Subject: A first quadcopter for children

Hello,

We make and sell radio-controlled toys under our own name. We want a toy quadcopter with propeller guards, for children from eight up who learn to fly in the living room and, on calm dry days, in the garden. We plan on 200,000 a year. It is a cheap toy, and cost matters more than anything but safety.

It has to work with our 2.4 GHz handset, out to 60 m in the open. Our charger fills one 3.7 V lithium cell, outside the craft, through a keyed two-pole BT2.0 plug. We want about 7 minutes in the air, on about 12 W in the hover. Keep 10 g of lift in hand for a later model that carries something.

Ready to fly, it should be at most 430 mm across its widest and 70 mm high, and weigh no more than 140 g. Lights should show from below.

Beginners hit things. The blades should touch neither the wall nor their guard when the craft drifts into a wall at 1 m/s. A fall of 0.5 m onto its feet should break nothing and leave the cell inside. A propeller that is blocked by hair or a hand must lose its power within a second. Parents should be able to change the cell without a tool, and a broken propeller or guard with a small screwdriver. We will have it tested to EN 71 and EN 62115.

We run our own moulding machines, tool room and assembly lines, with presses, printing and ultrasonic welding. Suppliers nearby do sheet metal, die casting, springs, turned and headed parts, gears, rubber, foam, circuit boards, motors and batteries.

Regards,
Product management

The designer's answer:

### What 12 W has to lift

The limit is 140 g. I aim at 105 g, but size the lift for 120 g, because thin mouldings tend to come out heavy. Each rotor then holds 30 g in the hover, and 32.5 g with the 10 g load.

For a given thrust, the power that goes into moving air falls as the propeller grows. A 55 mm propeller straight on a small motor is the cheapest drive, but it needs 143/55 = 2.6 times the air power of a 143 mm one. That breaks both the 12 W and the 7 minutes. I take 143 mm. With its guards this makes the craft 389 mm across, against 430 allowed.

### Where the rotors stand

The rotors stand 113 mm from the centre on four arms, so neighbours are 113 × √2 = 159.8 mm apart and their blade tips pass with 17 mm between them. Neighbours turn opposite ways, which cancels their torque and gives yaw control.

Full rings round the propellers would be the safest guard. With the rim at 81.6 mm radius, neighbouring rings would overlap by 3.4 mm, and each needs 2.5 times the rim of a 142 degree arc. I choose the arc, on the outer side only. A flat wall touches the guards before it reaches a blade from any side, but a chair leg or a child's hand can still enter between two guards. That hazard stays open: longer arcs have to be worked out with the new guard.

### One gear stage, held by one moulding

A 7 × 20 mm brushed coreless motor gives about 0.9 mN m at 32,400 rpm. The propeller takes about 4.8 mN m at 5,200 rpm, so it can't be driven directly. A 9-tooth pinion and a 56-tooth wheel of module 0.3 give 6.2 to 1: 0.9 × 6.2 = 5.6 mN m before losses, which leaves about 4.8. I expect 44 g of thrust from each rotor there, 176 g in all, or 1.35 times the weight with the load on board.

In the hover a propeller takes about 3.2 mN m at 4,250 rpm, which is 1.4 W. Motor and gears lose about as much again, so the four draw about 12 W.

The gear centres are 9.75 mm apart. If the shell halves located motor and shaft, the seam's errors would enter the mesh. So one nylon carrier holds the motor in a socket and the shaft in a tube with two sintered bushes. If the centres grow by 0.1 mm, the contact ratio falls from about 1.3 to 1.05, so this distance needs watching as the nylon takes up water.

The 2 mm steel shaft has a head under the wheel, so lift passes from propeller to shaft to wheel hub and into the lower bush. End play is 0.8 mm. The pinion is 3.6 mm long against a 2.5 mm wheel rim, so the teeth stay in mesh over that play.

### Two half shells

An open frame under a canopy would be lighter, but would leave gears and leads within reach of hair. Two ABS shells with 0.9 mm walls close round gears, leads and board and join at a seam 27 mm above the ground. Eight screws along the arms and one at each pod's end hold them. Vent slots under the arms, pods and belly let out the heat of motors and cell.

### A guard that gives way and can be replaced

The guard is polypropylene, which bends a long way before it breaks. It rises from the pod to a rim whose outer edge lies 10 mm outside the blade tip and about 3 mm below it. Its flange is only 0.8 mm thick, so ribs below do the work: under the rim they raise the second moment of area from 0.22 to about 4 mm⁴. Moulded on the shell, a broken guard would scrap the body. It is a separate piece on two screws from below.

### Getting the cell out by hand

The cell is a 500 mAh pouch, 42 × 25 × 7.5 mm. With 80% of it used at 3.3 A, it lasts 0.4/3.3 = 0.12 h, or 7 minutes.

A drawer at the tail would be simple, but the mated plug lies on the cell and stands 1.6 mm into a window of the bay's roof, so it would catch. A belly door lets cell and plug drop out together. Their leads are over 40 mm long, and the plug is parted in the open.

The door hinges toward the nose and snaps shut at the tail. The barb sits only 1.5 mm above the door's floor, too little for a straight finger to bend. The latch therefore goes up behind the lip and hangs back down, which gives 11 mm of free leg. For the 0.6 mm bite the strain is 1.5 × 1.4 × 0.6/11.3² = 1%, which a smooth ABS leg takes many times; the sharp corners at its root still need a radius. A foam pad presses the cell down with 30 kPa × 160 mm² = 4.8 N.

### Board, leads and lights

One 40 mm board lies level above the bay. It carries the receiver with a 31 mm quarter-wave wire, the gyro and four motor channels. A blocked motor of 0.72 ohm would draw 5 A. The controller holds it to 2 A and stops all four motors after half a second. At low throttle a blocked motor stays under 2 A, so the controller also stops them when one takes more than half its blocked current at that throttle for half a second.

Each arm holds a motor pair and a light pair, one on each side of the screw towers, and keyed plugs keep their polarity right. A small LED board shines through a clear lens under each arm. The slide switch sits in the nose.

### How the pieces are made

At 200,000 craft, and up to 800,000 of a repeated piece, injection moulding pays for every plastic part. It asks for even walls and draft, and the windows in the pods cost eight slides in the lower shell's mould. The wheel is acetal and runs against a nylon pinion. The shaft is cold headed: turned from bar as thick as its 3.2 mm head, it would use over twice the steel. The foam pad is die cut. Motors, bushes, cell, switch, plugs and screws are bought.

### Assembly and repair

Light boards, lenses, door and battery box go into the lower shell, then the control board, whose four screws also hold the box. Each drive is built on the bench and pressed into its pod. The leads are plugged in, the upper shell closes from above, and guards and propellers follow. A propeller comes off with one screw from above, a guard with two from below. The guard's inner screw also shuts the pod, so it must go back before flight.

### Check against the brief

- **Size:** met, 389 mm across and 60 mm high. The new guard will be wider and has to stay within 430 mm.
- **Mass:** to be weighed. I estimate 105 g from toys of this class; it may reach about 120 g, still under 140, which leaves 20 g, by weight alone, for heavier guards.
- **Flight time, hover power and 10 g load:** the load is met at 120 g, with 176 g of thrust against 130 g. Flight time and power aren't shown: 7 minutes and 12 W rest on estimated losses, with no margin. At 140 g the hover would take 12 × (140/120)^1.5 = 15 W, so the new guard's mass has to be saved elsewhere; all three are to be worked out again with it and tested in flight.
- **Handset, and its range of 60 m:** to be tested; the buyer still has to name the handset's radio protocol.
- **Charger, lights from below, cell without a tool:** met, by a keyed BT2.0 plug, four lenses that face down and a fingernail latch.
- **Blocked propeller:** to be tested. The control cuts the power after half a second at the 2 A limit. At idle, which is set to 20% throttle, a blocked motor draws only 0.2 × 3.5/0.72 = 1.0 A. A turning one takes about 0.2 A for friction and 0.05 A for the air, 0.25 A in all, so the lower threshold of 0.5 A there tells them apart. Half a second should leave a propeller time to spin up; the threshold has to be tested.
- **Wall at 1 m/s:** missed. The craft brings 0.5 × 0.12 × 1² = 60 mJ; I estimate that one guard takes 12 mJ before it meets the blade, which is about 0.45 m/s. Above that the guard folds into the propeller and the current limit should stop the motors. Stiffer guards would cost mass. The guard must take 60/12 = 5 times as much before it meets the blade: stiffer ribs and a rim further out, for which 430 mm leaves 20 mm a side, have to be worked out and tested, with their mass saved elsewhere.
- **Fall of 0.5 m:** to be tested. I estimate 50 N on the latch, which should hold, but a few notches in belly and box come close to the yield of ABS; they need larger radii or more wall, worked out before release.
- **Home repair:** met with a small screwdriver. Both hands of propeller fit every shaft, and a wrong one pushes down and can tip the craft over beside a child. So blades and pods carry matching raised letters, T where the rotor turns clockwise and H where it turns anticlockwise. A parent can still mix them up, so this danger isn't settled: each hand needs its own fit of hub and shaft, which the model lacks so far. The spares pack must also say to match the letters.
- **EN 71 and EN 62115:** to be tested, with the new guard and its longer arcs.
- **Cost:** not costed.

The model that follows doesn't yet have the new guard, a separate fit for each hand of propeller, or the stronger notches and latch root, and that holds up its release.

design.py (build123d, millimetres) builds the pieces and their assembly, and ends with product, the parts list, where each made piece names the folder of its shop programs. Its other words: bodies: what moves as one, the first standing still; joins: how the copies of a body hold; joints: a tree, each at 0 in the pose drawn; after: joints that move first; holds_by: the pair that keeps a setting, or hand, or load; lifted: off the floor for this move; stops: copies that meet at the end of a range; couples: gears, screws, belts and cables; cables: drawn only; order: each copy with the way it comes from, and how far; show: about six seconds of the product at work; comes_out: pulls right out; limbs: a latch, tab or flap that bends as part of its piece; yearly: how many are made in a year; spec: the ratings, loads, sizes and flows of such a product; turn: leaves its place by turning; aside: pushed off its place meanwhile; drives: what moves each axis; tools: tool points with their payload; balances: it walks, flies, swims or balances; tolerances: datums, sizes and fits that matter, by piece. Part 1 of 2:

FILE: design.py
"""Toy quadcopter with propeller guards: moulded X shell, four geared coreless drives, one control board, one lithium cell."""

import functools
import math
from bisect import bisect

from build123d import *


# ---- Skin. The arms lie along x and y; heights count from the feet.
ARM = 113  # centre to rotor axis
POD_R = 12
WAIST = 24  # x and y of the seam between two arms
SEAM = 27  # height of the joint between the shells
WALL = 0.9
DRAFT = 1.5
RIB_DRAFT = 0.6
OUTLINE = [(WAIST, WAIST), (35, 17), (55, 11.6), (72, 9), (87, 7.7), (96, 8.4), (105, 10.9), (ARM, POD_R)]  # along the arm, half width
CROWN = [(0, 22), (20, 21.2), (40, 19.2), (60, 16.4), (80, 13.2), (94, 11.1), (103, 10.5), (ARM, 10.5)]  # from the centre, height over the seam
BELLY = [(0, 20), (30, 20), (42, 18.2), (60, 13.2), (80, 9), (92, 7.6), (97, 9), (102, 13.2), (108, 15), (ARM, 15)]  # from the centre, depth under the seam
CROWN_FULL = [(0, 2.3), (40, 2.3), (86, 2.6), (106, 6), (ARM, 6)]  # fullness of the section: 2 an ellipse, 6 nearly square
BELLY_FULL = [(0, 5), (36, 5), (62, 3), (90, 2.6), (108, 6), (ARM, 6)]
STATIONS = [0, 13, 21, 29, 37, 45, 53, 61, 69, 76, 82, 87, 91, 94, 97, 100, 103, 106, 109, 110.3, 111.4]  # where the loft's sections stand
DECK = SEAM + CROWN[-1][1]  # top of a pod
POD_FLOOR = SEAM - BELLY[-1][1]
KEEL_ANGLE = 135  # the nose lies between the far and the left arm
KEEL = Plane.XY.rotated((0, 0, KEEL_ANGLE))  # x to the nose, y to the left
NOSE = WAIST * math.sqrt(2)

# ---- Gear stage
MODULE, PINION_TEETH, WHEEL_TEETH = 0.3, 9, 56
SHIFT, BACKLASH, PRESSURE_ANGLE, PINION_ADDENDUM = 0.35, 0.09, 20, 0.85
CENTRES = MODULE * (PINION_TEETH + WHEEL_TEETH) / 2
RATIO = WHEEL_TEETH / PINION_TEETH
MOTOR_X = ARM - CENTRES
PINION_Z, PINION_L, PINION_BORE = 16.6, 3.6, 0.95  # the bore is a hexagon of this width
WHEEL_Z, WHEEL_HUB_L, WHEEL_HUB_D, WHEEL_BORE = 15.8, 4, 4.6, 2.05
WHEEL_RIM, WHEEL_RIM_R, WHEEL_WEB, WHEEL_HOLE_D = (1.2, 3.7), 7, 0.9, 2.8  # rim from and to, over the hub's foot
TOOTH_LEAD = 0.4  # chamfer on the ends of the teeth that slide into mesh

# ---- Coreless motor 7 x 20
MOTOR_D, MOTOR_L, MOTOR_SHAFT_D, MOTOR_SHAFT_OUT, MOTOR_NOSE_D = 7, 20, 1.0, 5, 2.5
MOTOR_Z = 21.6  # front face, which looks down

# ---- Carrier: shaft tube and motor socket on one plate
PLATE_Z, PLATE_T, PLATE_R, PLATE_HOLE_D = 20.6, 1.0, 9.9, 4.6
TUBE_D, TUBE_TOP, TUBE_BORE = 6.4, 43.6, 3.4
SOCKET_D, SOCKET_BORE, SOCKET_TOP, PINION_PASS = 8.8, 7.15, 32.6, 4.2  # a split sleeve over half the can's length
SPLIT_Z, SPLIT_W = 27, 3.8  # the motor's leads come down through the split
GRIP_D, GRIP_RIBS, GRIP_RIB_D = 6.9, 6, 0.9  # crush ribs in the socket
WEB_TOP, FIN_R = 40, 4.8
SKIRT_Z, SKIRT_T, SKIRT_ARC = 15.8, 0.7, (32, 120)
SEAT_ANGLES, SEAT_R, RIB_T = (0, 78, -78, 132, -132), 9.2, 0.9  # ribs of the pod that carry the plate
SEAT_PRESS, SEAT_GRIP_L, SEAT_LEAD = 0.1, 1.3, 0.6  # they rise round its rim, and it is pressed in between them

# ---- Rotor shaft and its oil-soaked sintered bushes
BUSH_D, BUSH_BORE, BUSH_L, BUSH_FLANGE_D, BUSH_FLANGE_T, BUSH_PRESS, BUSH_LEAD = 4, 2, 3, 5, 0.6, 0.09, 0.3
PRESS_LIMITS = [-0.05, 0.02]  # of the bush seats and the wheel's bore
JOURNAL_D, KNURL_D, SHAFT_HEAD_D, SHAFT_HEAD_T = 1.97, 2.14, 3.2, 0.8
SHAFT_TOP, HEX_AF, HEX_L = 58.9, 1.7, 6  # the propeller screw tightens on the shaft's end, so it can't take up the end play
TIP_D, SHAFT_LEAD = 1.6, 0.5  # cones at the tip and at the foot of the hexagon
THREAD_D, THREAD_PITCH, THREAD_L, TAP_DRILL_L = 1, 0.25, 3.3, 4.2
END_PLAY = 0.6  # under the propeller's hub; it leaves the nylon carrier room to swell

# ---- Propeller
PROP_R = 71.5
HUB_Z, HUB_TOP, STEM_D, HUB_D, HUB_SHOULDER = TUBE_TOP + BUSH_FLANGE_T + END_PLAY, 59.6, 7.2, 9.6, 51.8
BLADE_Z = 54.8
BLADE = [(2, 8.2, 22, 1.6), (9, 12.4, 21, 1.3), (16, 16.2, 19.5, 1.15), (24, 18, 17.5, 1.05), (35, 16.8, 15, 0.95), (47, 14.8, 13, 0.9), (59, 12.8, 11.5, 0.85), (PROP_R, 10.8, 10, 0.8)]  # radius, chord, angle, thickness
BLADE_EDGE, EDGE_ROUND, CAMBER, TIP_R = 0.7, 0.2, 0.045, 3  # blunt, rounded edges, as toys must have
PROP_SCREW_L, PROP_SCREW_HEAD = 3, 2.3

# ---- Raised letters that match propellers to pods: T turns clockwise, H anticlockwise
LETTERS = {"T": [(-1.8, 1.4, -0.35, 0.35), (1.1, 1.8, -1.5, 1.5)], "H": [(-1.8, 1.8, -1.5, -0.8), (-1.8, 1.8, 0.8, 1.5), (-0.35, 0.35, -1.2, 1.2)]}  # strokes: x from and to, y from and to
LETTER_UP, POD_LETTER_R = 0.3, 6  # height, and distance from the rotor axis on a pod

# ---- Guard, about the rotor axis
RIM_R, RIM_W = 81.6, 5.1
GUARD_Z = 36.6  # top of the root
DISH = [(52, GUARD_Z), (60, 38.2), (67, 42.2), (73, 46.6), (77, 49.1), (83, 50.2)]  # radius, height of the top face
FLANGE_T, ROOT_T, ROOT_R = 0.8, 2, (17, 25)  # the root thins to the flange between these radii
SPOKE_RIB_T, RIB_INSET, COLLAR_T, COLLAR_ANGLE = 0.8, 0.1, 1.5, 52  # ribs under the flange
SIDE_DEPTH = [(60, 4.8), (RIM_R, 3.2)]  # radius, depth of a side spoke along its edge toward the body
SIDE_RIB_T = [(0, 1.4), (20, 1.35), (45, SPOKE_RIB_T)]  # radius, thickness of that edge
MIDDLE_DEPTH, MIDDLE_RIB_Y = [(52, 4.8), (60, 4.7), (67, 4.4), (73, 3.9), (77, 3.4), (RIM_R, 2.7)], 1.4  # likewise for the middle spoke's two ribs
RIM_DEPTH, RIM_RIB_R = 3.1, 80.2
SPOKE_W, SIDE_W = 5.2, 3.3
SIDE_SPOKE = [(8.4, 18), (11.3, 54)]  # its edge toward the body
CORNER_ANGLE = 71
HEEL_X = 6  # the root's horns end blunt beside the pod, and one takes the gate
ROOT_FILLET, RIM_FILLET = 13.5, 7.5
SLOT_AT, SLOT_L, SLOT_W = 47, 11, 1.0
POD_SCREW_AT, GUARD_SCREW_AT, GUARD_HOLE_D = 14.2, 18.8, 2.3  # the inner screw passes through both shells and so shuts the pod
LUG_TOP, LUG_T, LUG_WALL, PAD_D = 31.6, 1.2, 1.0, 4.2
LUG, EAR = (5.6, 2, GUARD_SCREW_AT + 2.8), (4.2, 2, POD_SCREW_AT + 2.8)  # brackets of the upper and lower shell: half width at the root and at the tip, reach
LUG_UNDERSIDE = Plane((ARM + POD_SCREW_AT + 2, 0, SEAM), z_dir=(-1, 0, 1.7))  # it rises to the tip
EAR_H, RAIL_H, RAIL_END, LUG_RIB_R = 3.6, 1.2, 16.4, 6.5

# ---- Upper shell
CAP_X, CAP_R, CAP_FLAT, CAP_TOP = 103.4, 5.7, 105.6, 45
DECK_HOLE_D = 6.8

# ---- Shell screws: TAPPING 1.7
SCREW_D, SCREW_HEAD_D, SCREW_HEAD_H, PILOT_D, CLEAR_D = 1.7, 3.2, 1.4, 1.35, 1.9
SHELL_SCREW_L, BOARD_SCREW_L, GUARD_SCREW_L, POD_SCREW_L = 6, 10, 6, 10
TOWERS = {45: 35.5, 85: 30}  # along each arm: the height at which the upper shell's boss stands on the tower
TOWER_D, TOWER_BORE, TOWER_FLOOR, TOWER_CUP = 5.5, 3.6, 1.2, 1.0
BOSS_D = 3.4

# ---- Lower shell
FOOT_X, FOOT_D, FOOT_TAPER, FOOT_EDGE, SKID_HOLE_D = 63, 9.8, 6, 2, 3
WINDOWS, WINDOW_Z = [(-5.5, 0), (4, 8.2)], (15.8, 19.9)  # in the pod's wall, from the rotor axis
CATCH_PAD_D, CATCH_PAD_TOP = 2.2, WHEEL_Z - SHAFT_HEAD_T - END_PLAY - 0.4  # on the pod's floor: it backs the shaft while the propeller is off
NICK_W, NICK_Y, NICK_TOP = 1.6, 6.2, 21.5  # through the arm's edge, on each side of the lens
ARM_VENTS = [(34.7, 1.9, 12.6), (34.7, 5.5, 12.6), (36.2, 9.1, 9.6), (52, 0, 6), (52, 3.6, 6), (76, 1.8, 9), (ARM, 3.2, 13), (ARM, 6.6, 8)]  # under each arm and pod: along, across, length
BELLY_VENT_Y, BELLY_VENT_L = 22, 11  # beside the bay
POST_WEB_TOP = (11.5, 14.5)  # webs from the board's tail posts to the screw towers: height at the post and at the tower
LENS_X, LENS_D, LENS_Z, LENS_WALL, LENS_GAP = 96.6, 7.1, 10, 0.9, 0.08
LIGHT_Z, LIGHT_T, LIGHT_D, LIGHT_HOLES, LIGHT_HOLE_D = 18.8, 0.8, 6.9, [(-1.3, -0.8), (-1.3, 0.8)], 0.6
COLLAR_Z, COLLAR_HOLE_D = 17.4, 5.4  # holds the lens and its light board
STUB_AT, STUB_D, STUB_TOP = (30.4, 7.6), 2.2, max(TOWERS.values()) + TOWER_CUP  # what is left of the sprue, on the keel
SEAM_RIB_AT, SEAM_RIB_W, SEAM_RIB_UP = 53, 2.8, 1.4  # they locate the upper shell

# ---- Battery bay and door, along the keel
BELLY_Z = SEAM - BELLY[0][1]
BAY_W, BAY_END, BAY_NOTCH_TOP, DOOR_GAP = 28.8, 18.5, 14.6, 0.3
HINGE_X, HINGE_Z, HINGE_PIN_D, HINGE_PIN_L, TONGUE_W, KNUCKLE_T = 23.2, 11.8, 3.2, 2.4, 22.4, 1.6
KNUCKLE_R = HINGE_Z - BELLY_Z
TRAY_WALL, TRAY_TAIL, TRAY_KNEE, TRAY_TOP, SHOULDER = 1.2, 10, (-1, 12.1), 14, (14.6, 16.6)  # the door's side walls pass under the cell's guides, rise toward the hinge and step in before the cell
CRADLE_TOP, CRADLE_T, STOP_GAP, DOOR_SWING = 13, 1.7, 0.4, 95
CRADLE_END = HINGE_X + KNUCKLE_R + STOP_GAP + 1.2  # the cradles run on round the corners of the door's opening
LIP_X, LIP_R, LIP_T, LIP_W, LIP_TOP, LIP_CORNER = -34.7, 32, 1.2, 41, 23, 6.2
COVE_L, COVE_H = 4.4, 1.2  # the door's floor thickens toward the lip
LATCH_X, LATCH_T, LATCH_W, LATCH_ROOT, LATCH_TAB = -32.9, 1.4, 9, 20.9, 5.5  # the U-latch's free leg hangs behind the lip
LEDGE_X, LEDGE_Z, BARB_BITE, CATCH_TOP, CATCH_W = -31, 9.6, 0.6, 22.6, 10.2
BARB_X, BARB_Z = LEDGE_X + BARB_BITE, LEDGE_Z + 0.02
PANEL, DOOR_T, CURL_T = 1.0, 1.1, 1.8  # walls of the battery box, the door and its knuckle
VENTS, VENT_X, VENT_PITCH, VENT_L, VENT_W = 5, -8.5, 4.4, 32, 2  # slots in the door, under the cell

# ---- Battery box, cell, board and switch
CELL_L, CELL_W, CELL_T, CELL_X, CELL_TAPE = 42, 25, 7.5, -28.5, 4  # a 752540 pouch with its protection board
NOSE_STOP = CELL_X + CELL_L + 1.2  # the pocket takes packs up to 43 long
CELL_Z = BELLY_Z + DOOR_T
BOX_ROOF, BOX_FOOT, KEEPER_W = CELL_Z + CELL_T + 2, CELL_Z + 0.3, 2.8  # the door can be pushed past its latch until it meets the foot
BOX_TOP = BOX_ROOF + PANEL
BOX_TAIL, BOX_NOSE = CELL_X - 0.4 - PANEL, 31.6
GUIDES, GUIDE_L, GUIDE_Z, GUIDE_LEAD = (BOX_TAIL + 0.2, -7), 5, 12.5, 0.5  # they centre the cell before it meets the foam
GUSSET_H = 2.5  # webs on the roof tie the side walls to the tail's two bosses
PAD_L, PAD_W, PAD_T, PAD_X = 8, 20, 3, -12.5  # soft EVA foam, about 30 kPa when squeezed by a third
BOARD_W, BOARD_T, BOARD_Z, BOARD_CORNER, BOARD_HOLE_D = 40, 0.8, 22, 2.5, 2.0
BOARD_HOLES = [(x * 17.3, y * 17.3) for x in (-1, 1) for y in (-1, 1)]
ANTENNA_AT, ANTENNA_HOLE_D, ANTENNA_L = (-18.4, -6), 0.7, 31
POWER_PLUG = dict(pitch=2.0, l=5.9, w=4.5, h=6, row=0.55, pin=0.5, tail=3.4, head=2, hole=0.75)  # JST PH, two poles
SIGNAL_PLUG = dict(pitch=1.25, l=4.25, w=3.2, h=4.2, row=0.45, pin=0.3, tail=2.3, head=1.5, hole=0.5)  # Molex PicoBlade, two poles
CELL_PLUG = dict(pitch=2.0, l=6.2, w=3.6, h=7.5, row=0, tail=0, head=5.5, hole=1.1)  # BT2.0, two poles, both halves on leads
PAIR_X = -4.2  # the mated pair lies across the cell, in a window of the roof
PLUG_GRIP = 0.04
ARM_SIDES = [(-1, -1), (1, -1), (1, 1), (-1, 1)]  # the board's corner that faces the right, far, left and near arm
MOTOR_SOCKETS = [(x * 10.4, y * 17.4, 0 if y > 0 else 180) for x, y in ARM_SIDES]  # middle of the pin row, turn
LIGHT_SOCKETS = [(x * 3.2, y * 17.6, 0 if y > 0 else 180) for x, y in ARM_SIDES]
SWITCH_SOCKET, PIGTAIL = (17.6, 6.6, 270), (17.5, -6, 0)  # the leads of the cell's socket are soldered through the board
SWITCH_L, SWITCH_W, SWITCH_H, SWITCH_PITCH, SWITCH_PIN_L = 8.5, 3.7, 3.5, 2.5, 3.2
LEVER_OUT, LEVER_L, LEVER_W, SWITCH_TRAVEL = 3, 2, 1.5, 2
SWITCH_X, SWITCH_Z = 28.9, 25.2

LOW = (Align.CENTER, Align.CENTER, Align.MIN)
HIGH = (Align.CENTER, Align.CENTER, Align.MAX)


def level(z, plane=Plane.XY):
    return plane.offset(z)


def slope(degrees):
    return math.tan(math.radians(degrees))


def post(d, z0, z1, draft=RIB_DRAFT, x=0, y=0):
    """A round pin or hole that is d across at z0 and widens by its draft toward z1."""
    plane = Plane((x, y, z0), z_dir=(0, 0, 1 if z1 > z0 else -1))
    return Solid.make_cone(d / 2, d / 2 + abs(z1 - z0) * slope(draft), abs(z1 - z0), plane) if draft else Solid.make_cylinder(d / 2, abs(z1 - z0), plane)


def rib(x0, x1, y0, y1, z0, z1, draft=RIB_DRAFT):
    """A rib or pocket that has these sides at z0 and widens by its draft toward z1."""
    (x0, x1), (y0, y1) = sorted((x0, x1)), sorted((y0, y1))
    ends = [Wire.make_polygon([(x0 - g, y0 - g, z), (x1 + g, y0 - g, z), (x1 + g, y1 + g, z), (x0 - g, y1 + g, z)]) for z, g in ((z0, 0), (z1, abs(z1 - z0) * slope(draft)))]
    return Solid(Shell([Face(w) for w in ends] + [Face(Wire.make_polygon([a @ 0, a @ 1, b @ 1, b @ 0])) for a, b in zip(*(w.order_edges() for w in ends))])).fix()


def letter(name, x, z0, z1):
    """The strokes of a letter that stands upright along x and reads the same when mirrored."""
    return [rib(x + a, x + b, c, d, z0, z1) for a, b, c, d in LETTERS[name]]


def on_arms(*shapes):
    return [Rot(0, 0, 90 * k) * s for k in range(4) for s in shapes]


def on_keel(*shapes):
    return [KEEL.location * s for s in shapes]


def curve(table, start=0.0, end=0.0):
    """A fair function through a table's rows that never overshoots them; start and end are its slopes there."""
    xs, ys = zip(*table)
    steps = [b - a for a, b in zip(xs, xs[1:])]
    rates = [(b - a) / h for a, b, h in zip(ys, ys[1:], steps)]
    slopes = [start, *(3 * (g + h) / ((g + 2 * h) / p + (2 * g + h) / q) if p * q > 0 else 0 for p, q, g, h in zip(rates, rates[1:], steps, steps[1:])), end]

    def value(x):
        if x >= xs[-1]:
            return ys[-1] + end * (x - xs[-1])
        k = max(bisect(xs, x) - 1, 0)
        t, h = (x - xs[k]) / steps[k], steps[k]
        return (1 + 2 * t) * (1 - t) ** 2 * ys[k] + t * (1 - t) ** 2 * h * slopes[k] + t * t * (3 - 2 * t) * ys[k + 1] + t * t * (t - 1) * h * slopes[k + 1]

    return value


# The seam is a chain of hyperbolas, x y over x2 - y2, so that one arm flows into the next without a crease.
SEAM_LAW = curve([(x * x - y * y, x * y) for x, y in OUTLINE], end=POD_R / ARM / 2)
POD_STATION = math.sqrt(ARM**2 - POD_R**2)
HEIGHT = {1: curve(CROWN), -1: curve(BELLY)}
FULLNESS = {1: curve(CROWN_FULL), -1: curve(BELLY_FULL)}


def seam_point(station):
    spot = complex(station * abs(station), 2 * SEAM_LAW(station**2)) ** 0.5
    return spot.real, spot.imag


def skin_point(side, station, t):
    """A point of the upper (side 1) or lower (-1) skin, on the section that runs from the arm's ridge (t = 0) to the seam (t = 1)."""
    xs, ys = seam_point(station)
    ridge = xs - ys * ys / xs * (ARM - xs) / (ARM - WAIST)
    n, a = FULLNESS[side](math.hypot(xs, ys)), t * math.pi / 2
    q = math.sin(a) / (math.sin(a) ** n + abs(math.cos(a)) ** n) ** (1 / n)
    x, y = ridge + (xs - ridge) * q, ys * q
    out = min(abs(x * y) / SEAM_LAW(abs(x * x - y * y)), 1)
    rise = HEIGHT[side](math.hypot(x, y)) * (1 - out**n) ** (1 / n) if t < 1 else 0
    q *= 1 - slope(DRAFT) * rise / math.hypot(xs - ridge, ys)
    return Vector(ridge + (xs - ridge) * q, ys * q, SEAM + side * rise)


def section(side, station, depth):
    """One section of the skin, or of the surface that lies depth under it."""
    points, count = [], 18
    for k in range(count + 1):
        t = min(max(k / count, 0.01), 0.98)
        along = skin_point(side, min(station + 0.5, POD_STATION), t) - skin_point(side, max(station - 0.5, 0), t)
        normal = along.cross(skin_point(side, station, t + 0.005) - skin_point(side, station, t - 0.005)) * side
        if station == 0:
            normal = Vector((normal.X + normal.Y) / 2, (normal.X + normal.Y) / 2, normal.Z)
        flat_x, flat_y = station == POD_STATION or station == k == 0, k == 0
        normal = Vector(0 if flat_x else normal.X, 0 if flat_y else normal.Y, 0 if k == count else normal.Z)
        points.append(skin_point(side, station, k / count) - normal.normalized() * depth)
    return Edge.make_spline(points, parameters=list(range(count + 1)))


@functools.cache
def skin_faces(side, depth):
    """Half an arm is lofted and its last section revolved into the pod's end; mirror and pattern give the X."""
    sections = [section(side, station, depth) for station in (*STATIONS, POD_STATION)]
    half_arm = Shell.make_loft([Wire([s]) for s in sections]).face()
    last = max(half_arm.edges(), key=lambda e: (e @ 0.5).X)
    pod_end = Face.revolve(last, 180, Axis((ARM, 0, 0), (0, 0, -1)))
    return Shell(on_arms(half_arm, half_arm.mirror(Plane.XZ), pod_end)).faces()


def seam_wire(faces):
    return Wire([e for f in faces for e in f.edges() if e.length > 1 and abs((e @ 0.5).Z - SEAM) < 1e-4])


@functools.cache
def skin(side, depth=0.0):
    """The solid body above or below the seam, less depth all round."""
    faces = skin_faces(side, depth)
    return Solid(Shell([*faces, Face(seam_wire(faces))])).fix()


def half_shell(side):
    outer, inner = skin_faces(side, 0.0), skin_faces(side, WALL)
    return Solid(Shell([*outer, *inner, Face(seam_wire(outer), [seam_wire(inner)])])).fix()


def inside(side, *shapes):
    """Ribs and bosses, trimmed to the middle of the shell's wall; what passes the seam is kept."""
    beyond = Pos(0, 0, SEAM) * Solid.make_box(4 * ARM, 4 * ARM, 30, Plane((-2 * ARM, -2 * ARM, 0 if side < 0 else -30)))
    room = skin(side, WALL / 2).fuse(beyond)
    return [piece for s in shapes for piece in (s & room).solids()]


def cap_outline(inset=0.0):
    """The half-round motor cap, open toward the rotor shaft."""
    with BuildPart(mode=Mode.PRIVATE) as cap:
        add(post(2 * (CAP_R - inset), CAP_TOP - inset, DECK - 5, DRAFT, CAP_X))
        if not inset:
            fillet(cap.edges().sort_by(Axis.Z)[-1], 0.4)
        split(bisect_by=Plane((CAP_FLAT, 0, CAP_TOP), z_dir=(1, 0, slope(3))), keep=Keep.BOTTOM)
    return cap.part


def bracket(plan, top, bottom, inset=0.0):
    """A flared bracket on the pod's end, or the room inside its walls; it is widest at the seam."""
    root, tip, reach = plan
    with BuildSketch(mode=Mode.PRIVATE) as outline:
        Polygon((POD_R - 2.5, -root), (reach, -tip), (reach, tip), (POD_R - 2.5, root), align=None)
        fillet(outline.vertices().group_by(Axis.X)[-1], tip)
        if inset:
            offset(amount=-inset, kind=Kind.INTERSECTION)
    side = 1 if top > SEAM else -1
    with BuildPart(mode=Mode.PRIVATE) as solid:
        with BuildSketch(level(top)):
            add(Pos(ARM, 0) * outline.sketch)
        extrude(amount=bottom - top, taper=-RIB_DRAFT if inset or side > 0 else RIB_DRAFT)
    return solid.part.cut(skin(side, 0.0 if inset else WALL / 2))


def make_upper_shell():
    cap = cap_outline().cut(skin(1, WALL / 2))
    with BuildPart() as lug:  # a channel, open below, that carries the guard between two rails
        add(bracket(LUG, LUG_TOP, SEAM))
        add(bracket(LUG, LUG_TOP - LUG_T, SEAM, LUG_WALL), mode=Mode.SUBTRACT)
        add(post(BOSS_D + 0.2, SEAM, LUG_TOP - LUG_T, x=ARM + POD_SCREW_AT))
        add(rib(ARM + POD_R - WALL / 2, ARM + POD_SCREW_AT, -LUG_T, LUG_T, SEAM, LUG_TOP - LUG_T))
        split(bisect_by=LUG_UNDERSIDE)
        for s in (-1, 1):
            add(rib(ARM + POD_SCREW_AT - 0.4, ARM + RAIL_END, s * (PAD_D / 2 + 0.3), s * (PAD_D / 2 + 0.9), LUG_TOP + RAIL_H, LUG_TOP, 9))
        add(post(CLEAR_D, LUG_TOP, SEAM, x=ARM + POD_SCREW_AT), mode=Mode.SUBTRACT)
        add(post(CLEAR_D, LUG_TOP, LUG_TOP - LUG_T, 0, ARM + GUARD_SCREW_AT), mode=Mode.SUBTRACT)
    bosses = inside(1, *(post(BOSS_D, z, SEAM + CROWN[0][1], x=x) for x, z in TOWERS.items()))
    lug_ribs = inside(1, *(rib(ARM + LUG_RIB_R, ARM + POD_R, s * 2.4, s * (2.4 + RIB_T), SEAM, DECK).split(Plane((ARM + POD_R - 2.6, 0, SEAM), z_dir=(1, 0, slope(20)))) for s in (-1, 1)))  # they tie the lug to the deck
    switch_rib = inside(1, *on_keel(rib(SWITCH_X + 0.5, NOSE, -RIB_T / 2, RIB_T / 2, SWITCH_Z + SWITCH_W / 2 + 0.15, SEAM + CROWN[0][1])))
    motor_stops = [rib(MOTOR_X - RIB_T / 2, MOTOR_X + RIB_T / 2, s * (MOTOR_D / 2 - 0.6), s * (CAP_R - WALL / 2), MOTOR_Z + MOTOR_L + 0.1, CAP_TOP - WALL / 2) for s in (-1, 1)]
    with BuildPart() as openings:
        add(post(2 * (CAP_R - WALL), CAP_TOP - WALL, DECK - 5, DRAFT, CAP_X))
        with BuildSketch(level(DECK - 3)):
            SlotCenterPoint(((ARM + CAP_FLAT) / 2, 0), (ARM, 0), DECK_HOLE_D)
        extrude(amount=4)
    pilots = [post(PILOT_D + 0.04, z - 0.1, SEAM + HEIGHT[1](x) - WALL - 0.2, -RIB_DRAFT, x) for x, z in TOWERS.items()]  # cored up to the wall, so that the top shows no sink
    with BuildPart() as shell:
        add(half_shell(1))
        add(on_arms(cap, lug.part, *lug_ribs, *bosses) + switch_rib)
        add(on_arms(openings.part, *pilots), mode=Mode.SUBTRACT)
        add(on_arms(*motor_stops))
        add([Rot(0, 0, 90 * k) * s for k in range(4) for s in letter("TH"[k % 2], ARM + POD_LETTER_R, DECK + LETTER_UP, DECK - WALL / 2)])
    return shell.part


def foot(inset=0.0):
    """A foot under an arm, which is also the socket for a skid."""
    r, top = FOOT_D / 2 - inset, SEAM - 8 + inset
    with BuildPart(mode=Mode.PRIVATE) as cone:
        add(post(2 * r + 2 * inset * slope(FOOT_TAPER), inset, top, FOOT_TAPER, FOOT_X))
        fillet(cone.edges().sort_by(Axis.Z)[0], FOOT_EDGE - inset)
    return cone.part


def bay_opening():
    """The door's opening in the belly, which runs out through the tail wall."""
    main = rib(LIP_X - 8, BAY_END, -BAY_W / 2, BAY_W / 2, BELLY_Z, BAY_NOTCH_TOP, -DRAFT)
    tongue = rib(BAY_END - 1, HINGE_X + KNUCKLE_R + STOP_GAP, -TONGUE_W / 2 - DOOR_GAP, TONGUE_W / 2 + DOOR_GAP, BELLY_Z - 1, CRADLE_TOP + 1, -RIB_DRAFT)
    return on_keel(main.fuse(tongue, rib(LIP_X - 8, BAY_END, -BAY_W / 2, BAY_W / 2, BELLY_Z, BELLY_Z - 1, DRAFT)))[0]


def pod_windows(side, reach=POD_R + 2):
    return [rib(ARM + a, ARM + b, side * 5.5, side * reach, *WINDOW_Z, 0) for a, b in WINDOWS]


def lens_nicks():
    return [rib(LENS_X - NICK_W / 2, LENS_X + NICK_W / 2, s * NICK_Y, s * POD_R, NICK_TOP, POD_FLOOR) for s in (-1, 1)]


def catch_notch():
    """The latch's way through the tail wall."""
    return on_keel(rib(-NOSE - 2, 3 - NOSE, -CATCH_W / 2, CATCH_W / 2, CATCH_TOP, BAY_NOTCH_TOP - 1))[0]


def lever_notch():
    half = (LEVER_L + SWITCH_TRAVEL + 1) / 2
    return on_keel(rib(NOSE - 2, NOSE + 1, -half, half, SWITCH_Z - LEVER_W / 2 - 0.5, SEAM + 1, 3))[0]


def seam_rib(station, side):
    x, y = seam_point(station)
    (x0, y0), (x1, y1) = seam_point(station - 1), seam_point(station + 1)
    tall = rib(-RIB_T / 2, RIB_T / 2, -side * (WALL + 0.25), -side * SEAM_RIB_W, SEAM + SEAM_RIB_UP, BELLY_Z)
    root = rib(-RIB_T / 2, RIB_T / 2, 0, -side * SEAM_RIB_W, SEAM + SEAM_RIB_UP, BELLY_Z).split(level(SEAM - 0.4), Keep.BOTTOM)
    return Location((x, side * y, 0), side * math.degrees(math.atan2(y1 - y0, x1 - x0))) * tall.fuse(root)


def carrier_seat(angle):
    """A rib that carries the carrier's plate and grips its rim."""
    grip, top, wall = PLATE_R - SEAT_PRESS / 2, PLATE_Z + SEAT_GRIP_L + 2 * SEAT_LEAD, POD_R + 3
    crest = [(grip + SEAT_LEAD, top), (wall, top)]
    if abs(angle) == SEAT_ANGLES[1]:
        clear, tip = POD_R - WALL - 0.15, SEAM + SEAM_RIB_UP
        crest = [(grip + 0.25, top), (grip + 0.35, tip), (clear - 0.3, tip), (clear, tip - 0.6), (clear + 0.02, SEAM - 0.4), (wall, SEAM - 0.4)]
    with BuildPart(mode=Mode.PRIVATE) as seat:
        with BuildSketch(Plane.XZ):
            Polygon((wall, POD_FLOOR), *crest[::-1], (grip + 0.01, PLATE_Z + SEAT_GRIP_L), (grip, PLATE_Z), (SEAT_R, PLATE_Z), (SEAT_R - 0.1, POD_FLOOR), align=None)
        extrude(amount=RIB_T, both=True)
        add(rib(0, 2 * wall, -RIB_T / 2 + 0.08, RIB_T / 2 - 0.08, SEAM + 2, POD_FLOOR - 1), mode=Mode.INTERSECT)
    return Location((ARM, 0, 0), angle) * seat.part


def vent(x, y, length, turn=0):
    with BuildPart(mode=Mode.PRIVATE) as slot:
        with BuildSketch(level(BELLY_Z - 1)):
            with Locations((x, y)):
                SlotOverall(length, VENT_W, rotation=turn)
        extrude(amount=SEAM - BELLY_Z)
    return slot.part


def post_web():
    """Along an arm, from a post of the board to the first screw tower: it carries the cell's weight past the vents."""
    start, end = math.hypot(*BOARD_HOLES[0]) + BOSS_D / 2 - 0.5, min(TOWERS) - TOWER_D / 2 + 0.3
    low, high = POST_WEB_TOP
    return rib(start, end, -RIB_T / 2, RIB_T / 2, high + 0.1, BELLY_Z - 1).split(Plane((start, 0, low), z_dir=(low - high, 0, end - start)), Keep.BOTTOM)


def make_lower_shell():
    lens_bore = LENS_D + 2 * LENS_GAP
    towers = [post(TOWER_D, z + TOWER_CUP, BELLY_Z - 1, x=x) for x, z in TOWERS.items()]
    seats = [*map(carrier_seat, SEAT_ANGLES), post(CATCH_PAD_D, CATCH_PAD_TOP, POD_FLOOR, 3, ARM)]
    with BuildPart() as ear:  # under the upper shell's lug
        add(bracket(EAR, SEAM, SEAM - EAR_H))
        add(bracket(EAR, SEAM - LUG_T, SEAM - EAR_H, LUG_WALL), mode=Mode.SUBTRACT)
        split(bisect_by=Plane((ARM + POD_R, 0, SEAM - EAR_H + 0.2), z_dir=(-slope(20), 0, 1)))
        add(post(CLEAR_D, SEAM, SEAM - LUG_T, 0, ARM + POD_SCREW_AT), mode=Mode.SUBTRACT)
    vents = on_arms(*(vent(x, side, length) for x, y, length in ARM_VENTS for side in sorted({y, -y})), *lens_nicks())
    vents += on_keel(*(vent((k - (VENTS - 1) / 2) * VENT_PITCH, s * BELLY_VENT_Y, BELLY_VENT_L, 90) for k in range(VENTS) for s in (-1, 1)))
    collar = post(lens_bore + 2 * RIB_T, PLATE_Z, POD_FLOOR, x=LENS_X)
    arm_ribs = inside(-1, *towers, *seats, collar, *(seam_rib(SEAM_RIB_AT, side) for side in (-1, 1)))
    posts = [post(BOSS_D, BOX_ROOF, BELLY_Z - 1, x=x, y=y) for x, y in BOARD_HOLES]
    cheek = TONGUE_W / 2 + DOOR_GAP
    with BuildPart() as cradles:  # the door's pins lie in these, and webs to the board's posts brace them
        for s in (-1, 1):
            add(rib(BAY_END + 0.6, CRADLE_END, s * (cheek - 0.5), s * (cheek + CRADLE_T), CRADLE_TOP, BELLY_Z - 1))
            x, y = BOARD_HOLES[-1]
            add(Location((x, s * y, 0), -s * 52) * rib(0, 5.8, -RIB_T / 2, RIB_T / 2, CRADLE_TOP - 0.5, BELLY_Z - 1))
        with BuildSketch(Plane.XZ):
            with Locations((HINGE_X, HINGE_Z + 1)):
                SlotCenterToCenter(2, HINGE_PIN_D + 0.3, rotation=90)
        extrude(amount=BAY_W / 2, both=True, mode=Mode.SUBTRACT)
    stub = post(STUB_D, STUB_TOP, BELLY_Z - 1, 1, *STUB_AT)
    with BuildPart() as arm_holes:
        add(foot(WALL))
        add(post(SKID_HOLE_D, -1, 2, 0, FOOT_X))
        for x, z in TOWERS.items():
            add(post(TOWER_BORE, z - TOWER_FLOOR, BELLY_Z - 1, x=x))
            add(post(CLEAR_D, z - TOWER_FLOOR, z, 0, x))
            add(post(BOSS_D + 0.2, z, z + TOWER_CUP, 2, x))
        add(post(lens_bore, LIGHT_Z + LIGHT_T, POD_FLOOR - 1, x=LENS_X))
        add(post(COLLAR_HOLE_D, LIGHT_Z, PLATE_Z + 0.5, 0, LENS_X))
        add(pod_windows(1) + pod_windows(-1))
    pilots = [post(PILOT_D - 0.1, BOX_ROOF - 6.5, BOX_TOP, x=x, y=y) for x, y in BOARD_HOLES]
    with BuildPart() as shell:
        add(half_shell(-1))
        add(vents, mode=Mode.SUBTRACT)
        add(on_arms(*arm_ribs, ear.part, foot().cut(skin(-1, WALL / 2))) + inside(-1, *on_keel(*posts, *cradles.solids(), stub)))
        add(on_arms(collar.split(level(COLLAR_Z))))
        add(inside(-1, *(Rot(0, 0, KEEL_ANGLE + 180 + s * 45) * post_web() for s in (-1, 1))))
        add(on_arms(*arm_holes.solids()), mode=Mode.SUBTRACT)
        add([bay_opening(), catch_notch(), lever_notch(), *on_keel(*pilots)], mode=Mode.SUBTRACT)
    return shell.part


def lip_front():
    """The lip as seen from the tail: its lower corners are round."""
    with BuildSketch(mode=Mode.PRIVATE) as front:
        with Locations((0, BELLY_Z)):
            Trapezoid(LIP_W, LIP_TOP - BELLY_Z + 1, 89, align=(Align.CENTER, Align.MIN))
        fillet(front.vertices().group_by(Axis.Y)[0], LIP_CORNER)
    return front.sketch


def latch_sides():
    """The latch is widest in the door's floor."""
    ends = [rib(LIP_X - 2, BARB_X + 1, -LATCH_W / 2, LATCH_W / 2, BELLY_Z + DOOR_T / 2, z, -RIB_DRAFT) for z in (CATCH_TOP, LATCH_TAB - 1)]
    return ends[0].fuse(ends[1])


def make_door():
    half, lip_axis, lean = BAY_W / 2 - DOOR_GAP, LIP_X - LIP_R, (LIP_TOP - BELLY_Z) * slope(RIB_DRAFT)
    with BuildPart() as lip:
        with BuildSketch(Plane.XZ):
            Polygon((LIP_X - LIP_T - lean, BELLY_Z - 1), (LIP_X + lean, BELLY_Z - 1), (LIP_X, LIP_TOP), (LIP_X - LIP_T, LIP_TOP), align=None)
        revolve(axis=Axis((lip_axis, 0, 0), (0, 0, 1)))
        with BuildSketch(Plane.YZ):
            add(lip_front())
        extrude(amount=lip_axis, mode=Mode.INTERSECT)
    with BuildPart() as coves:  # on each side of the latch they lead the lip into the floor
        with BuildSketch(Plane.XZ):
            Polygon((LIP_X - LIP_T / 2, CELL_Z), (LIP_X + COVE_L, CELL_Z), (LIP_X - LIP_T / 2, CELL_Z + COVE_H), align=None)
        revolve(axis=Axis((lip_axis, 0, 0), (0, 0, 1)))
        with BuildSketch(level(BELLY_Z)):
            Rectangle(-lip_axis, 2 * half - TRAY_WALL, align=(Align.MAX, Align.CENTER))
            Rectangle(-lip_axis, LATCH_W + 2, align=(Align.MAX, Align.CENTER), mode=Mode.SUBTRACT)
        extrude(amount=LIP_TOP - BELLY_Z, mode=Mode.INTERSECT)
    with BuildPart() as knuckle:
        with BuildSketch(Plane.XZ):
            with Locations((HINGE_X, HINGE_Z)):
                Circle(KNUCKLE_R)
            with Locations((HINGE_X, BELLY_Z)):
                Rectangle(HINGE_X - sum(SHOULDER) / 2, 2 * KNUCKLE_R, align=(Align.MAX, Align.MIN))
        extrude(amount=TONGUE_W, both=True)
        sides = [rib(0, 2 * HINGE_X, -TONGUE_W / 2, TONGUE_W / 2, HINGE_Z, z, -RIB_DRAFT) for z in (TRAY_TOP, BELLY_Z - 1)]
        add(sides[0].fuse(sides[1]), mode=Mode.INTERSECT)
    with BuildPart() as trough:
        with BuildSketch(Plane.XZ):
            with Locations((HINGE_X, HINGE_Z)):
                Rectangle(HINGE_X, KNUCKLE_R, align=(Align.MAX, Align.MIN))
                Trapezoid(2 * (KNUCKLE_R - CURL_T + KNUCKLE_R * slope(DRAFT) + 0.02), KNUCKLE_R, 90 + DRAFT, align=(Align.CENTER, Align.MIN))
                Rectangle(HINGE_X, KNUCKLE_R - DOOR_T, align=(Align.MAX, Align.MAX))
                Ellipse(KNUCKLE_R - CURL_T, KNUCKLE_R - DOOR_T)
        extrude(amount=TONGUE_W / 2, both=True)
        add(rib(0, 2 * HINGE_X, KNUCKLE_T - TONGUE_W / 2, TONGUE_W / 2 - KNUCKLE_T, BELLY_Z, LIP_TOP, RIB_DRAFT), mode=Mode.INTERSECT)
    with BuildPart() as walls:  # they make the door a tray
        for s in (-1, 1):
            add(rib(LIP_X - 8, SHOULDER[1], s * (half - TRAY_WALL), s * half, CELL_Z, TRAY_TOP, -RIB_DRAFT))
        with BuildSketch(Plane.XZ):
            Polygon((LIP_X - 9, TRAY_TAIL), (LIP_X, TRAY_TAIL), TRAY_KNEE, (SHOULDER[0], TRAY_TOP), (SHOULDER[0], LIP_TOP), (LIP_X - 9, LIP_TOP), align=None)
        extrude(amount=BAY_W, both=True, mode=Mode.SUBTRACT)
        add(post(2 * LIP_R - LIP_T, BELLY_Z, LIP_TOP, 0, lip_axis), mode=Mode.SUBTRACT)
        add(rib(*SHOULDER, -half, half, CELL_Z, TRAY_TOP, -RIB_DRAFT))
    with BuildPart() as latch:  # a fingernail pushes the tab toward the lip, and the barb leaves the battery box's ledge
        with BuildSketch(Plane.XZ):
            front, top = LATCH_X + LATCH_T, LATCH_ROOT + LATCH_T
            Polygon((LIP_X - 1, BELLY_Z), (LIP_X + 0.25, BELLY_Z), (LIP_X + 0.5, LATCH_ROOT), (LATCH_X, LATCH_ROOT), (LATCH_X + 0.18, LATCH_TAB), (front + 0.15, LATCH_TAB), (front + 0.2, BARB_Z),
                    (BARB_X, BARB_Z), (BARB_X, BARB_Z + 0.4), (front + 0.12, BARB_Z + 2.2), (front, top), (LIP_X - 1, top), align=None)
        extrude(amount=LATCH_W, both=True)
        add(latch_sides(), mode=Mode.INTERSECT)
    with BuildPart() as door:
        with BuildSketch(level(BELLY_Z)):
            with Locations((SHOULDER[1], 0)):
                Rectangle(SHOULDER[1] - LIP_X + 8, 2 * half, align=(Align.MAX, Align.CENTER))
            with Locations((lip_axis, 0)):
                Circle(LIP_R - LIP_T / 2, mode=Mode.SUBTRACT)
            with Locations((BOX_TAIL - 0.2, 0)):
                Rectangle(BOX_TAIL - LIP_X + 1, LATCH_W + 2, align=(Align.MAX, Align.CENTER), mode=Mode.SUBTRACT)
            with Locations((VENT_X, 0)):
                with GridLocations(0, VENT_PITCH, 1, VENTS):
                    SlotOverall(VENT_L, VENT_W, mode=Mode.SUBTRACT)
        extrude(amount=DOOR_T)
        add(lip.part)
        add([walls.part, *coves.solids(), knuckle.part, latch.part])
        add(trough.part, mode=Mode.SUBTRACT)
        for s in (-1, 1):
            with Locations(Plane((HINGE_X, s * (TONGUE_W / 2 + HINGE_PIN_L), HINGE_Z), z_dir=(0, s, 0))):
                Cylinder(HINGE_PIN_D / 2, HINGE_PIN_L + KNUCKLE_T / 2, align=HIGH)
        chamfer(door.edges().filter_by(GeomType.CIRCLE).filter_by(lambda e: abs(abs(e.center().Y) - TONGUE_W / 2 - HINGE_PIN_L) < 0.01), 0.3)
    return door.part


def ledge_sides():
    return rib(LEDGE_X - 0.4, BOX_TAIL + 0.4, -CATCH_W / 2, CATCH_W / 2, BOX_FOOT, BOX_TOP)


def make_battery_box():
    """The roof of the bay and the cell's guides; it also carries the board and the switch and keeps the door's pins in their cradles."""
    half = BAY_W / 2 - DOOR_GAP - TRAY_WALL
    out, switch_half = half + PANEL + 0.1, SWITCH_L / 2 + 0.1
    boss_x, boss_y = BOARD_HOLES[1]  # at the tail
    windows = [(CELL_X + 1.8, PAD_X - PAD_L / 2 - 0.7, half - 1.5), (PAD_X + PAD_L / 2 + 0.7, NOSE_STOP - 1.4, half - 0.4), (NOSE_STOP + PANEL + 0.2, HINGE_X - 1, half - 2.5)]  # from, to, half width
    with BuildPart() as ledge:  # the door's barb catches over it
        with BuildSketch(Plane.XZ):
            Polygon((CELL_X, BOX_FOOT), (LEDGE_X + 0.3, BOX_FOOT), (LEDGE_X, BOX_FOOT + 0.3), (LEDGE_X, LEDGE_Z), (BOX_TAIL - 0.25, LEDGE_Z), (BOX_TAIL - 0.1, BOX_TOP), (CELL_X, BOX_TOP), align=None)
        extrude(amount=CATCH_W, both=True)
        add(ledge_sides(), mode=Mode.INTERSECT)
    with BuildPart() as box:
        with BuildSketch(level(BOX_ROOF)):
            with Locations((BOX_TAIL, 0)):
                Rectangle(HINGE_X + KEEPER_W + 0.5 - BOX_TAIL, 2 * out, align=(Align.MIN, Align.CENTER))
                Rectangle(BOX_NOSE - BOX_TAIL, 2 * (switch_half + PANEL + 0.4), align=(Align.MIN, Align.CENTER))
            for x, y in BOARD_HOLES:
                with Locations((x, y - math.copysign(2, y))):
                    SlotCenterToCenter(4, BOSS_D + 1.4, rotation=90)
            with Locations(*((x + GUIDE_L / 2, 0) for x in GUIDES)):
                Rectangle(GUIDE_L + 0.4, 2 * (out + GUIDE_LEAD))
            for start, end, across in windows:
                with Locations(((start + end) / 2, 0)):
                    RectangleRounded(end - start, 2 * across, 2, mode=Mode.SUBTRACT)
        extrude(amount=PANEL)
        for s in (-1, 1):
            add(rib(CELL_X, HINGE_X + KEEPER_W / 2, s * half, s * (half + PANEL), TRAY_TOP + 0.8, BOX_ROOF))
            guides = [rib(x, x + GUIDE_L, s * (half - 0.05), s * (half + PANEL + GUIDE_LEAD - 0.05), GUIDE_Z, BOX_ROOF) for x in GUIDES]
            deep_wall = rib(GUIDES[0] + 1, GUIDES[1] + 1, s * half, s * (half + PANEL), GUIDE_Z, BOX_ROOF)  # between the guides it carries the latch's load to the bosses
            for wall in (*guides, deep_wall):
                add(wall.split(Plane((0, s * (half - 0.05 + GUIDE_LEAD), GUIDE_Z), z_dir=(0, s, slope(20)))))
            add(rib(boss_x - PANEL / 2, boss_x + PANEL / 2, s * half, s * (boss_y - BOSS_D / 2), BOX_TOP + GUSSET_H, BOX_TOP))
            add(rib(HINGE_X - KEEPER_W / 2, HINGE_X + KEEPER_W / 2 + 0.1, s * (TONGUE_W / 2 + 0.5), s * (half + 0.5), HINGE_Z + HINGE_PIN_D / 2 + 0.15, BOX_ROOF))
            add(rib(SWITCH_X - 0.2 - PANEL, BOX_NOSE - 0.2, s * switch_half, s * (switch_half + PANEL + 0.1), SEAM - 0.2, BOX_TOP))
            add(rib(SWITCH_X - 0.1 - PANEL, SWITCH_X - 0.1, s * (switch_half - 1), s * (switch_half + 0.5), SEAM - 0.4, BOX_TOP))
        add(rib(NOSE_STOP, NOSE_STOP + PANEL + 0.1, -2.5, 2.5, CELL_Z + 3, BOX_ROOF))
        add(rib(BOX_TAIL + 0.1, CELL_X - 0.2, -CATCH_W / 2 - 2, CATCH_W / 2 + 2, BOX_FOOT, BOX_ROOF))
        tail_wall = rib(BOX_TAIL + 0.1, CELL_X - 0.2, -half - PANEL, half + PANEL, BOX_FOOT, BOX_ROOF)  # above the door's walls it runs from guide to guide
        add(tail_wall.split(level(GUIDE_Z)))
        add(ledge.part)
        add(rib(SWITCH_X + 1.2, SWITCH_X + 1.3 + PANEL, -switch_half - 0.5, switch_half + 0.5, SWITCH_Z - SWITCH_W / 2, BOX_TOP))
        for x, y in BOARD_HOLES:
            add(post(BOSS_D + 0.8, BOARD_Z, BOX_TOP, x=x, y=y))
            add(post(CLEAR_D, BOARD_Z, BOX_ROOF, x=x, y=y), mode=Mode.SUBTRACT)
    return box.part


def gear_outline(teeth, shift, addendum):
    """Involute teeth, each thinned by half the backlash; one tooth points along +x."""
    alpha, pitch_r = math.radians(PRESSURE_ANGLE), MODULE * teeth / 2
    base, tip, root = pitch_r * math.cos(alpha), pitch_r + MODULE * (addendum + shift), pitch_r - MODULE * (1.25 - shift)
    involute = lambda r: math.tan(a := math.acos(min(base / r, 1))) - a
    half = (MODULE * (math.pi / 2 + 2 * shift * math.tan(alpha)) - BACKLASH / 2) / (2 * pitch_r) + involute(pitch_r)
    spot = lambda r, k, side: Vector(r, 0).rotate(Axis.Z, math.degrees(2 * math.pi * k / teeth + side * (half - involute(r))))
    start, edges = max(base, root), []
    for k in range(teeth):
        for side in (-1, 1):
            edges.append(Edge.make_three_point_arc(*(spot(r, k, side) for r in (start, (start + tip) / 2, tip))))
            if root < base:
                edges.append(Edge.make_line(spot(root, k, side), spot(base, k, side)))
        edges += [Edge.make_line(spot(tip, k, -1), spot(tip, k, 1)), Edge.make_line(spot(root, k, 1), spot(root, k + 1, -1))]
    face = Face(Wire(edges))
    return face if face.normal_at().Z > 0 else -face


def tooth_lead(tip_r, z, way):
    """The ring that is cut off the teeth's ends at z; way points into the gear."""
    section = Wire.make_polygon([(tip_r - TOOTH_LEAD, 0, z), (tip_r + TOOTH_LEAD, 0, z), (tip_r + TOOTH_LEAD, 0, z + way * 2 * TOOTH_LEAD)])
    return Solid.revolve(Face(section), 360, Axis.Z)


def make_pinion():
    with BuildPart() as pinion:
        with BuildSketch():
            add(gear_outline(PINION_TEETH, SHIFT, PINION_ADDENDUM))
            RegularPolygon(PINION_BORE / 2, 6, major_radius=False, mode=Mode.SUBTRACT)  # the motor's 1 mm shaft crushes the flats and hardly stretches the hub
        extrude(amount=PINION_L)
        add(tooth_lead(MODULE * (PINION_TEETH / 2 + SHIFT + PINION_ADDENDUM), 0, 1), mode=Mode.SUBTRACT)
        add(post(PINION_BORE - 0.1, PINION_L - 0.3, PINION_L, 40), mode=Mode.SUBTRACT)
    return pinion.part


def make_wheel():
    low, high = WHEEL_RIM
    with BuildPart() as wheel:
        with BuildSketch(level(low)):
            add(gear_outline(WHEEL_TEETH, -SHIFT, 1))
            Circle(WHEEL_RIM_R, mode=Mode.SUBTRACT)
        extrude(amount=high - low)
        add(tooth_lead(MODULE * (WHEEL_TEETH / 2 - SHIFT + 1), high, -1), mode=Mode.SUBTRACT)
        with BuildSketch(level((low + high - WHEEL_WEB) / 2)):
            Circle(WHEEL_RIM_R)
            with PolarLocations((WHEEL_RIM_R + WHEEL_HUB_D / 2) / 2, 6):
                Circle(WHEEL_HOLE_D / 2, mode=Mode.SUBTRACT)
        extrude(amount=WHEEL_WEB)
        Cylinder(WHEEL_HUB_D / 2, WHEEL_HUB_L, align=LOW)
        Hole(WHEEL_BORE / 2)
        chamfer(wheel.edges().group_by(Axis.Z)[0].sort_by(SortBy.RADIUS)[0], 0.3)
    return wheel.part

def make_carrier():
    top = PLATE_Z + PLATE_T
    with BuildPart() as skirt:  # rings the wheel behind the pod's windows
        with BuildSketch(Plane.XZ):
            Polygon((PLATE_R - SKIRT_T - 0.1, PLATE_Z), (PLATE_R - SKIRT_T - 0.04, SKIRT_Z), (PLATE_R - 0.06, SKIRT_Z), (PLATE_R, PLATE_Z), align=None)
        revolve(axis=Axis.Z)
        with BuildSketch(level(PLATE_Z)):
            Polygon((0, 0), *(Vector(2 * PLATE_R, 0).rotate(Axis.Z, a) for a in (SKIRT_ARC[0], sum(SKIRT_ARC) / 2, SKIRT_ARC[1])), align=None)
            offset(amount=-0.1)
        extrude(amount=SKIRT_Z - PLATE_Z - 1, taper=1, mode=Mode.INTERSECT)
        add(Rot(0, 0, SEAT_ANGLES[1]) * rib(SEAT_R - 1, POD_R, -RIB_T / 2 - 0.1, RIB_T / 2 + 0.1, PLATE_Z, SKIRT_Z - 1, 2), mode=Mode.SUBTRACT)
        mirror(about=Plane.XZ)
    with BuildPart() as carrier:
        with BuildSketch(level(PLATE_Z)):
            Circle(PLATE_R)
            with Locations((-CENTRES, 0)):
                Circle(SOCKET_D / 2 + 0.15)
            with PolarLocations((PLATE_R + TUBE_D / 2) / 2 - 0.3, 4, 45):
                Circle(PLATE_HOLE_D / 2, mode=Mode.SUBTRACT)
        extrude(amount=PLATE_T)
        add(skirt.part)
        add(post(TUBE_D, TUBE_TOP, top))
        chamfer(carrier.edges().sort_by(Axis.Z)[-1], 0.4)
        add(post(SOCKET_D, SOCKET_TOP, top, x=-CENTRES))
        add(rib(-CENTRES + MOTOR_D / 2 + 0.4, -TUBE_D / 2 + 0.5, -RIB_T / 2, RIB_T / 2, WEB_TOP, top))
        for a in (-90, 0, 90):  # the upper shell's deck holds the carrier down on these
            add(Rot(0, 0, a) * rib(TUBE_D / 2 - 0.5, FIN_R, -RIB_T / 2, RIB_T / 2, DECK - WALL, top))
        add(post(SOCKET_BORE, MOTOR_Z, SOCKET_TOP, x=-CENTRES), mode=Mode.SUBTRACT)
        with Locations((-CENTRES, 0, MOTOR_Z)):
            with PolarLocations((GRIP_D + GRIP_RIB_D) / 2, GRIP_RIBS):  # they grip the 7 mm can of a coreless motor
                Cylinder(GRIP_RIB_D / 2, SOCKET_TOP - MOTOR_Z, align=LOW)
        add(post(GRIP_D - 0.1, SOCKET_TOP - 0.8, SOCKET_TOP, 25, -CENTRES), mode=Mode.SUBTRACT)
        add(rib(-CENTRES - SOCKET_D, -CENTRES - 1, -SPLIT_W / 2, SPLIT_W / 2, SPLIT_Z, SOCKET_TOP, 2), mode=Mode.SUBTRACT)
        add(post(PINION_PASS, PLATE_Z, top, 0, -CENTRES), mode=Mode.SUBTRACT)
        add(post(TUBE_BORE, TUBE_TOP, PLATE_Z), mode=Mode.SUBTRACT)
        for mouth, way in ((PLATE_Z, 1), (TUBE_TOP, -1)):
            add(post(BUSH_D - BUSH_PRESS, mouth, mouth + way * (BUSH_L - BUSH_FLANGE_T + 0.2), 0), mode=Mode.SUBTRACT)
            add(post(BUSH_D - BUSH_PRESS, mouth + way * 0.3, mouth, 30), mode=Mode.SUBTRACT)
    return carrier.part


def make_shaft():
    """The underside of the wheel's hub is z = 0."""
    top = SHAFT_TOP - WHEEL_Z
    with BuildPart() as shaft:
        Cylinder(SHAFT_HEAD_D / 2, SHAFT_HEAD_T, align=HIGH)
        fillet(shaft.edges().sort_by(Axis.Z)[0], 0.3)
        Cylinder(KNURL_D / 2, WHEEL_HUB_L - 0.4, align=LOW)  # knurled
        with BuildSketch(level(top - HEX_L)):
            RegularPolygon(HEX_AF / 2, 6, major_radius=False)
        extrude(amount=HEX_L)
        with BuildSketch(Plane.XZ):
            Polygon((TIP_D / 2, top), (TIP_D / 2 + SHAFT_LEAD, top - 2 * SHAFT_LEAD), (TIP_D, top), align=None)
        revolve(axis=Axis.Z, mode=Mode.SUBTRACT)
        Cylinder(JOURNAL_D / 2, top - HEX_L, align=LOW)
        with Locations((0, 0, top - HEX_L)):
            Cone(JOURNAL_D / 2, HEX_AF / 2 - 0.01, SHAFT_LEAD, align=LOW)
        add(post(THREAD_D, top, top - THREAD_L, 0), mode=Mode.SUBTRACT)  # M1
        add(post(THREAD_D - THREAD_PITCH, top, top - TAP_DRILL_L, 0), mode=Mode.SUBTRACT)
    return shaft.part


def blade_line(chord, angle, across, lift):
    """A point of a blade's section: across runs from -1 at the trailing to 1 at the leading edge; lift counts from the camber line."""
    return Vector(across * chord / 2, across * chord / 2 * slope(angle) + CAMBER * chord * (0.5 - across**2) + lift)


def blade_plane(radius):
    return Plane((radius, 0, BLADE_Z), x_dir=(0, 1, 0), z_dir=(1, 0, 0))


def make_propeller_ccw(name="H"):
    with BuildPart() as blade:
        for radius, chord, angle, thickness in BLADE:
            with BuildSketch(blade_plane(radius)):
                with BuildLine():
                    ends = 1 - 2 * EDGE_ROUND / chord
                    back, face = (ThreePointArc(*(blade_line(chord, angle, a, side * (BLADE_EDGE if a else thickness) / 2 / math.cos(math.radians(angle))) for a in (-ends, 0, ends))) for side in (1, -1))
                    ThreePointArc(back @ 0, blade_line(chord, angle, -1, 0), face @ 0)
                    ThreePointArc(back @ 1, blade_line(chord, angle, 1, 0), face @ 1)
                make_face()
        loft()
        for s in (-1, 1):  # round the tip's corners
            with BuildSketch(level(HUB_Z)):
                with Locations((PROP_R - TIP_R, s * (BLADE[-1][1] / 2 - TIP_R + 0.35))):
                    Rectangle(2 * TIP_R, 2 * TIP_R, align=(Align.MIN, Align.MIN if s > 0 else Align.MAX))
                    Circle(TIP_R - 0.05, mode=Mode.SUBTRACT)
            extrude(amount=HUB_TOP - HUB_Z, mode=Mode.SUBTRACT)
    with BuildPart() as mark:  # a flat letter that leans with the blade, halfway between two of its sections
        radius, chord, angle, thickness = ((a + b) / 2 for a, b in zip(*BLADE[2:4]))
        face_z = BLADE_Z + blade_line(chord, angle, 0, thickness / 2 / math.cos(math.radians(angle))).Y
        crest = Plane((radius, 0, face_z + LETTER_UP), z_dir=(0, -slope(angle), 1))
        add(letter(name, radius, HUB_TOP, HUB_SHOULDER))
        split(bisect_by=crest, keep=Keep.BOTTOM)
        split(bisect_by=crest.offset(-2 * LETTER_UP))
    with BuildPart() as propeller:
        with BuildSketch(Plane.XZ):
            with BuildLine():
                stem, hub, recess = STEM_D / 2, HUB_D / 2, PROP_SCREW_HEAD / 2 + 0.15
                Polyline((recess + 0.9, HUB_TOP), (recess, HUB_TOP), (recess, SHAFT_TOP), (0, SHAFT_TOP), (0, HUB_Z), (stem - 0.6, HUB_Z), (stem, HUB_Z + 1.5), (stem + 0.15, HUB_SHOULDER - 2), (hub - 0.05, HUB_SHOULDER), (hub, BLADE_Z), (hub - 0.04, HUB_TOP - 2.6))
                RadiusArc((hub - 0.04, HUB_TOP - 2.6), (recess + 0.9, HUB_TOP), -2.9)
            make_face()
        revolve(axis=Axis.Z)
        with PolarLocations(0, 2):
            add([blade.part, mark.part])
        foot = SHAFT_TOP - HEX_L
        with BuildSketch(level(SHAFT_TOP)):  # the shaft's hexagon drives the hub
            RegularPolygon(HEX_AF / 2 + 0.02, 6, major_radius=False)
        extrude(amount=-HEX_L, mode=Mode.SUBTRACT)
        with Locations((0, 0, foot)):  # leads the hexagon in, and seats on the shaft's cone
            Cone(JOURNAL_D / 2 + 0.04, HEX_AF / 2 - 0.03, SHAFT_LEAD, align=LOW, mode=Mode.SUBTRACT)
        add(post(JOURNAL_D + 0.08, foot, HUB_Z), mode=Mode.SUBTRACT)
        add(post(JOURNAL_D + 0.2, HUB_Z + 0.4, HUB_Z, 40), mode=Mode.SUBTRACT)
    return propeller.part


def make_propeller_cw():
    with BuildPart() as propeller:
        add(mirror(make_propeller_ccw("T"), about=Plane.XZ, mode=Mode.PRIVATE))
    return propeller.part


def dish_line(share):
    """The section of the guard's flange: its top face (share 0), its underside (1) or a line between them."""
    points = [(r, z - share * FLANGE_T) for r, z in DISH]
    return [Edge.make_line((0, points[0][1]), points[0]), Edge.make_spline([Vector(p) for p in points], [Vector(1, 0), Vector(1, 0.1)])]


def dish_height(radius):
    return GUARD_Z if radius <= DISH[0][0] else dish_line(0)[1].intersect(Axis((radius, 0, 0), (0, 1, 0)))[0].Y


def spoke_edge():
    """A side spoke's edge toward the body, from the pod to the rim's corner."""
    (a0, t0), (a1, t1) = SIDE_SPOKE
    way, (heel, corner) = Vector(a1 - a0, t1 - t0), (Vector(r, 0).rotate(Axis.Z, CORNER_ANGLE) for r in (POD_R - 1, RIM_R))
    return [Edge.make_spline([heel, Vector(a0, t0)], [Vector(1, 0.6), way]), Edge.make_line((a0, t0), (a1, t1)), Edge.make_spline([Vector(a1, t1), corner], [way, Vector(1, 0.3)])]


def side_rib(path, end=0.965, count=24):
    """A drafted rib under the flange, along a side spoke's edge as far as the rim's rib."""
    sections = []
    for t in (end * k / count for k in range(count + 1)):
        across, half = (path % t).cross(Vector(0, 0, 1)), curve(SIDE_RIB_T)((path @ t).length) / 2
        middle = path @ t + across * (half + RIB_INSET)
        top, depth = dish_height(middle.length), curve(SIDE_DEPTH)(max(middle.length, SIDE_DEPTH[0][0]))
        corners = [(s * (half - (drop - FLANGE_T) * slope(RIB_DRAFT)), top - drop) for s, drop in ((-1, FLANGE_T / 2), (1, FLANGE_T / 2), (1, depth), (-1, depth))]
        sections.append(Wire.make_polygon([middle + across * u + Vector(0, 0, z) for u, z in corners]))
    return Solid.make_loft(sections)
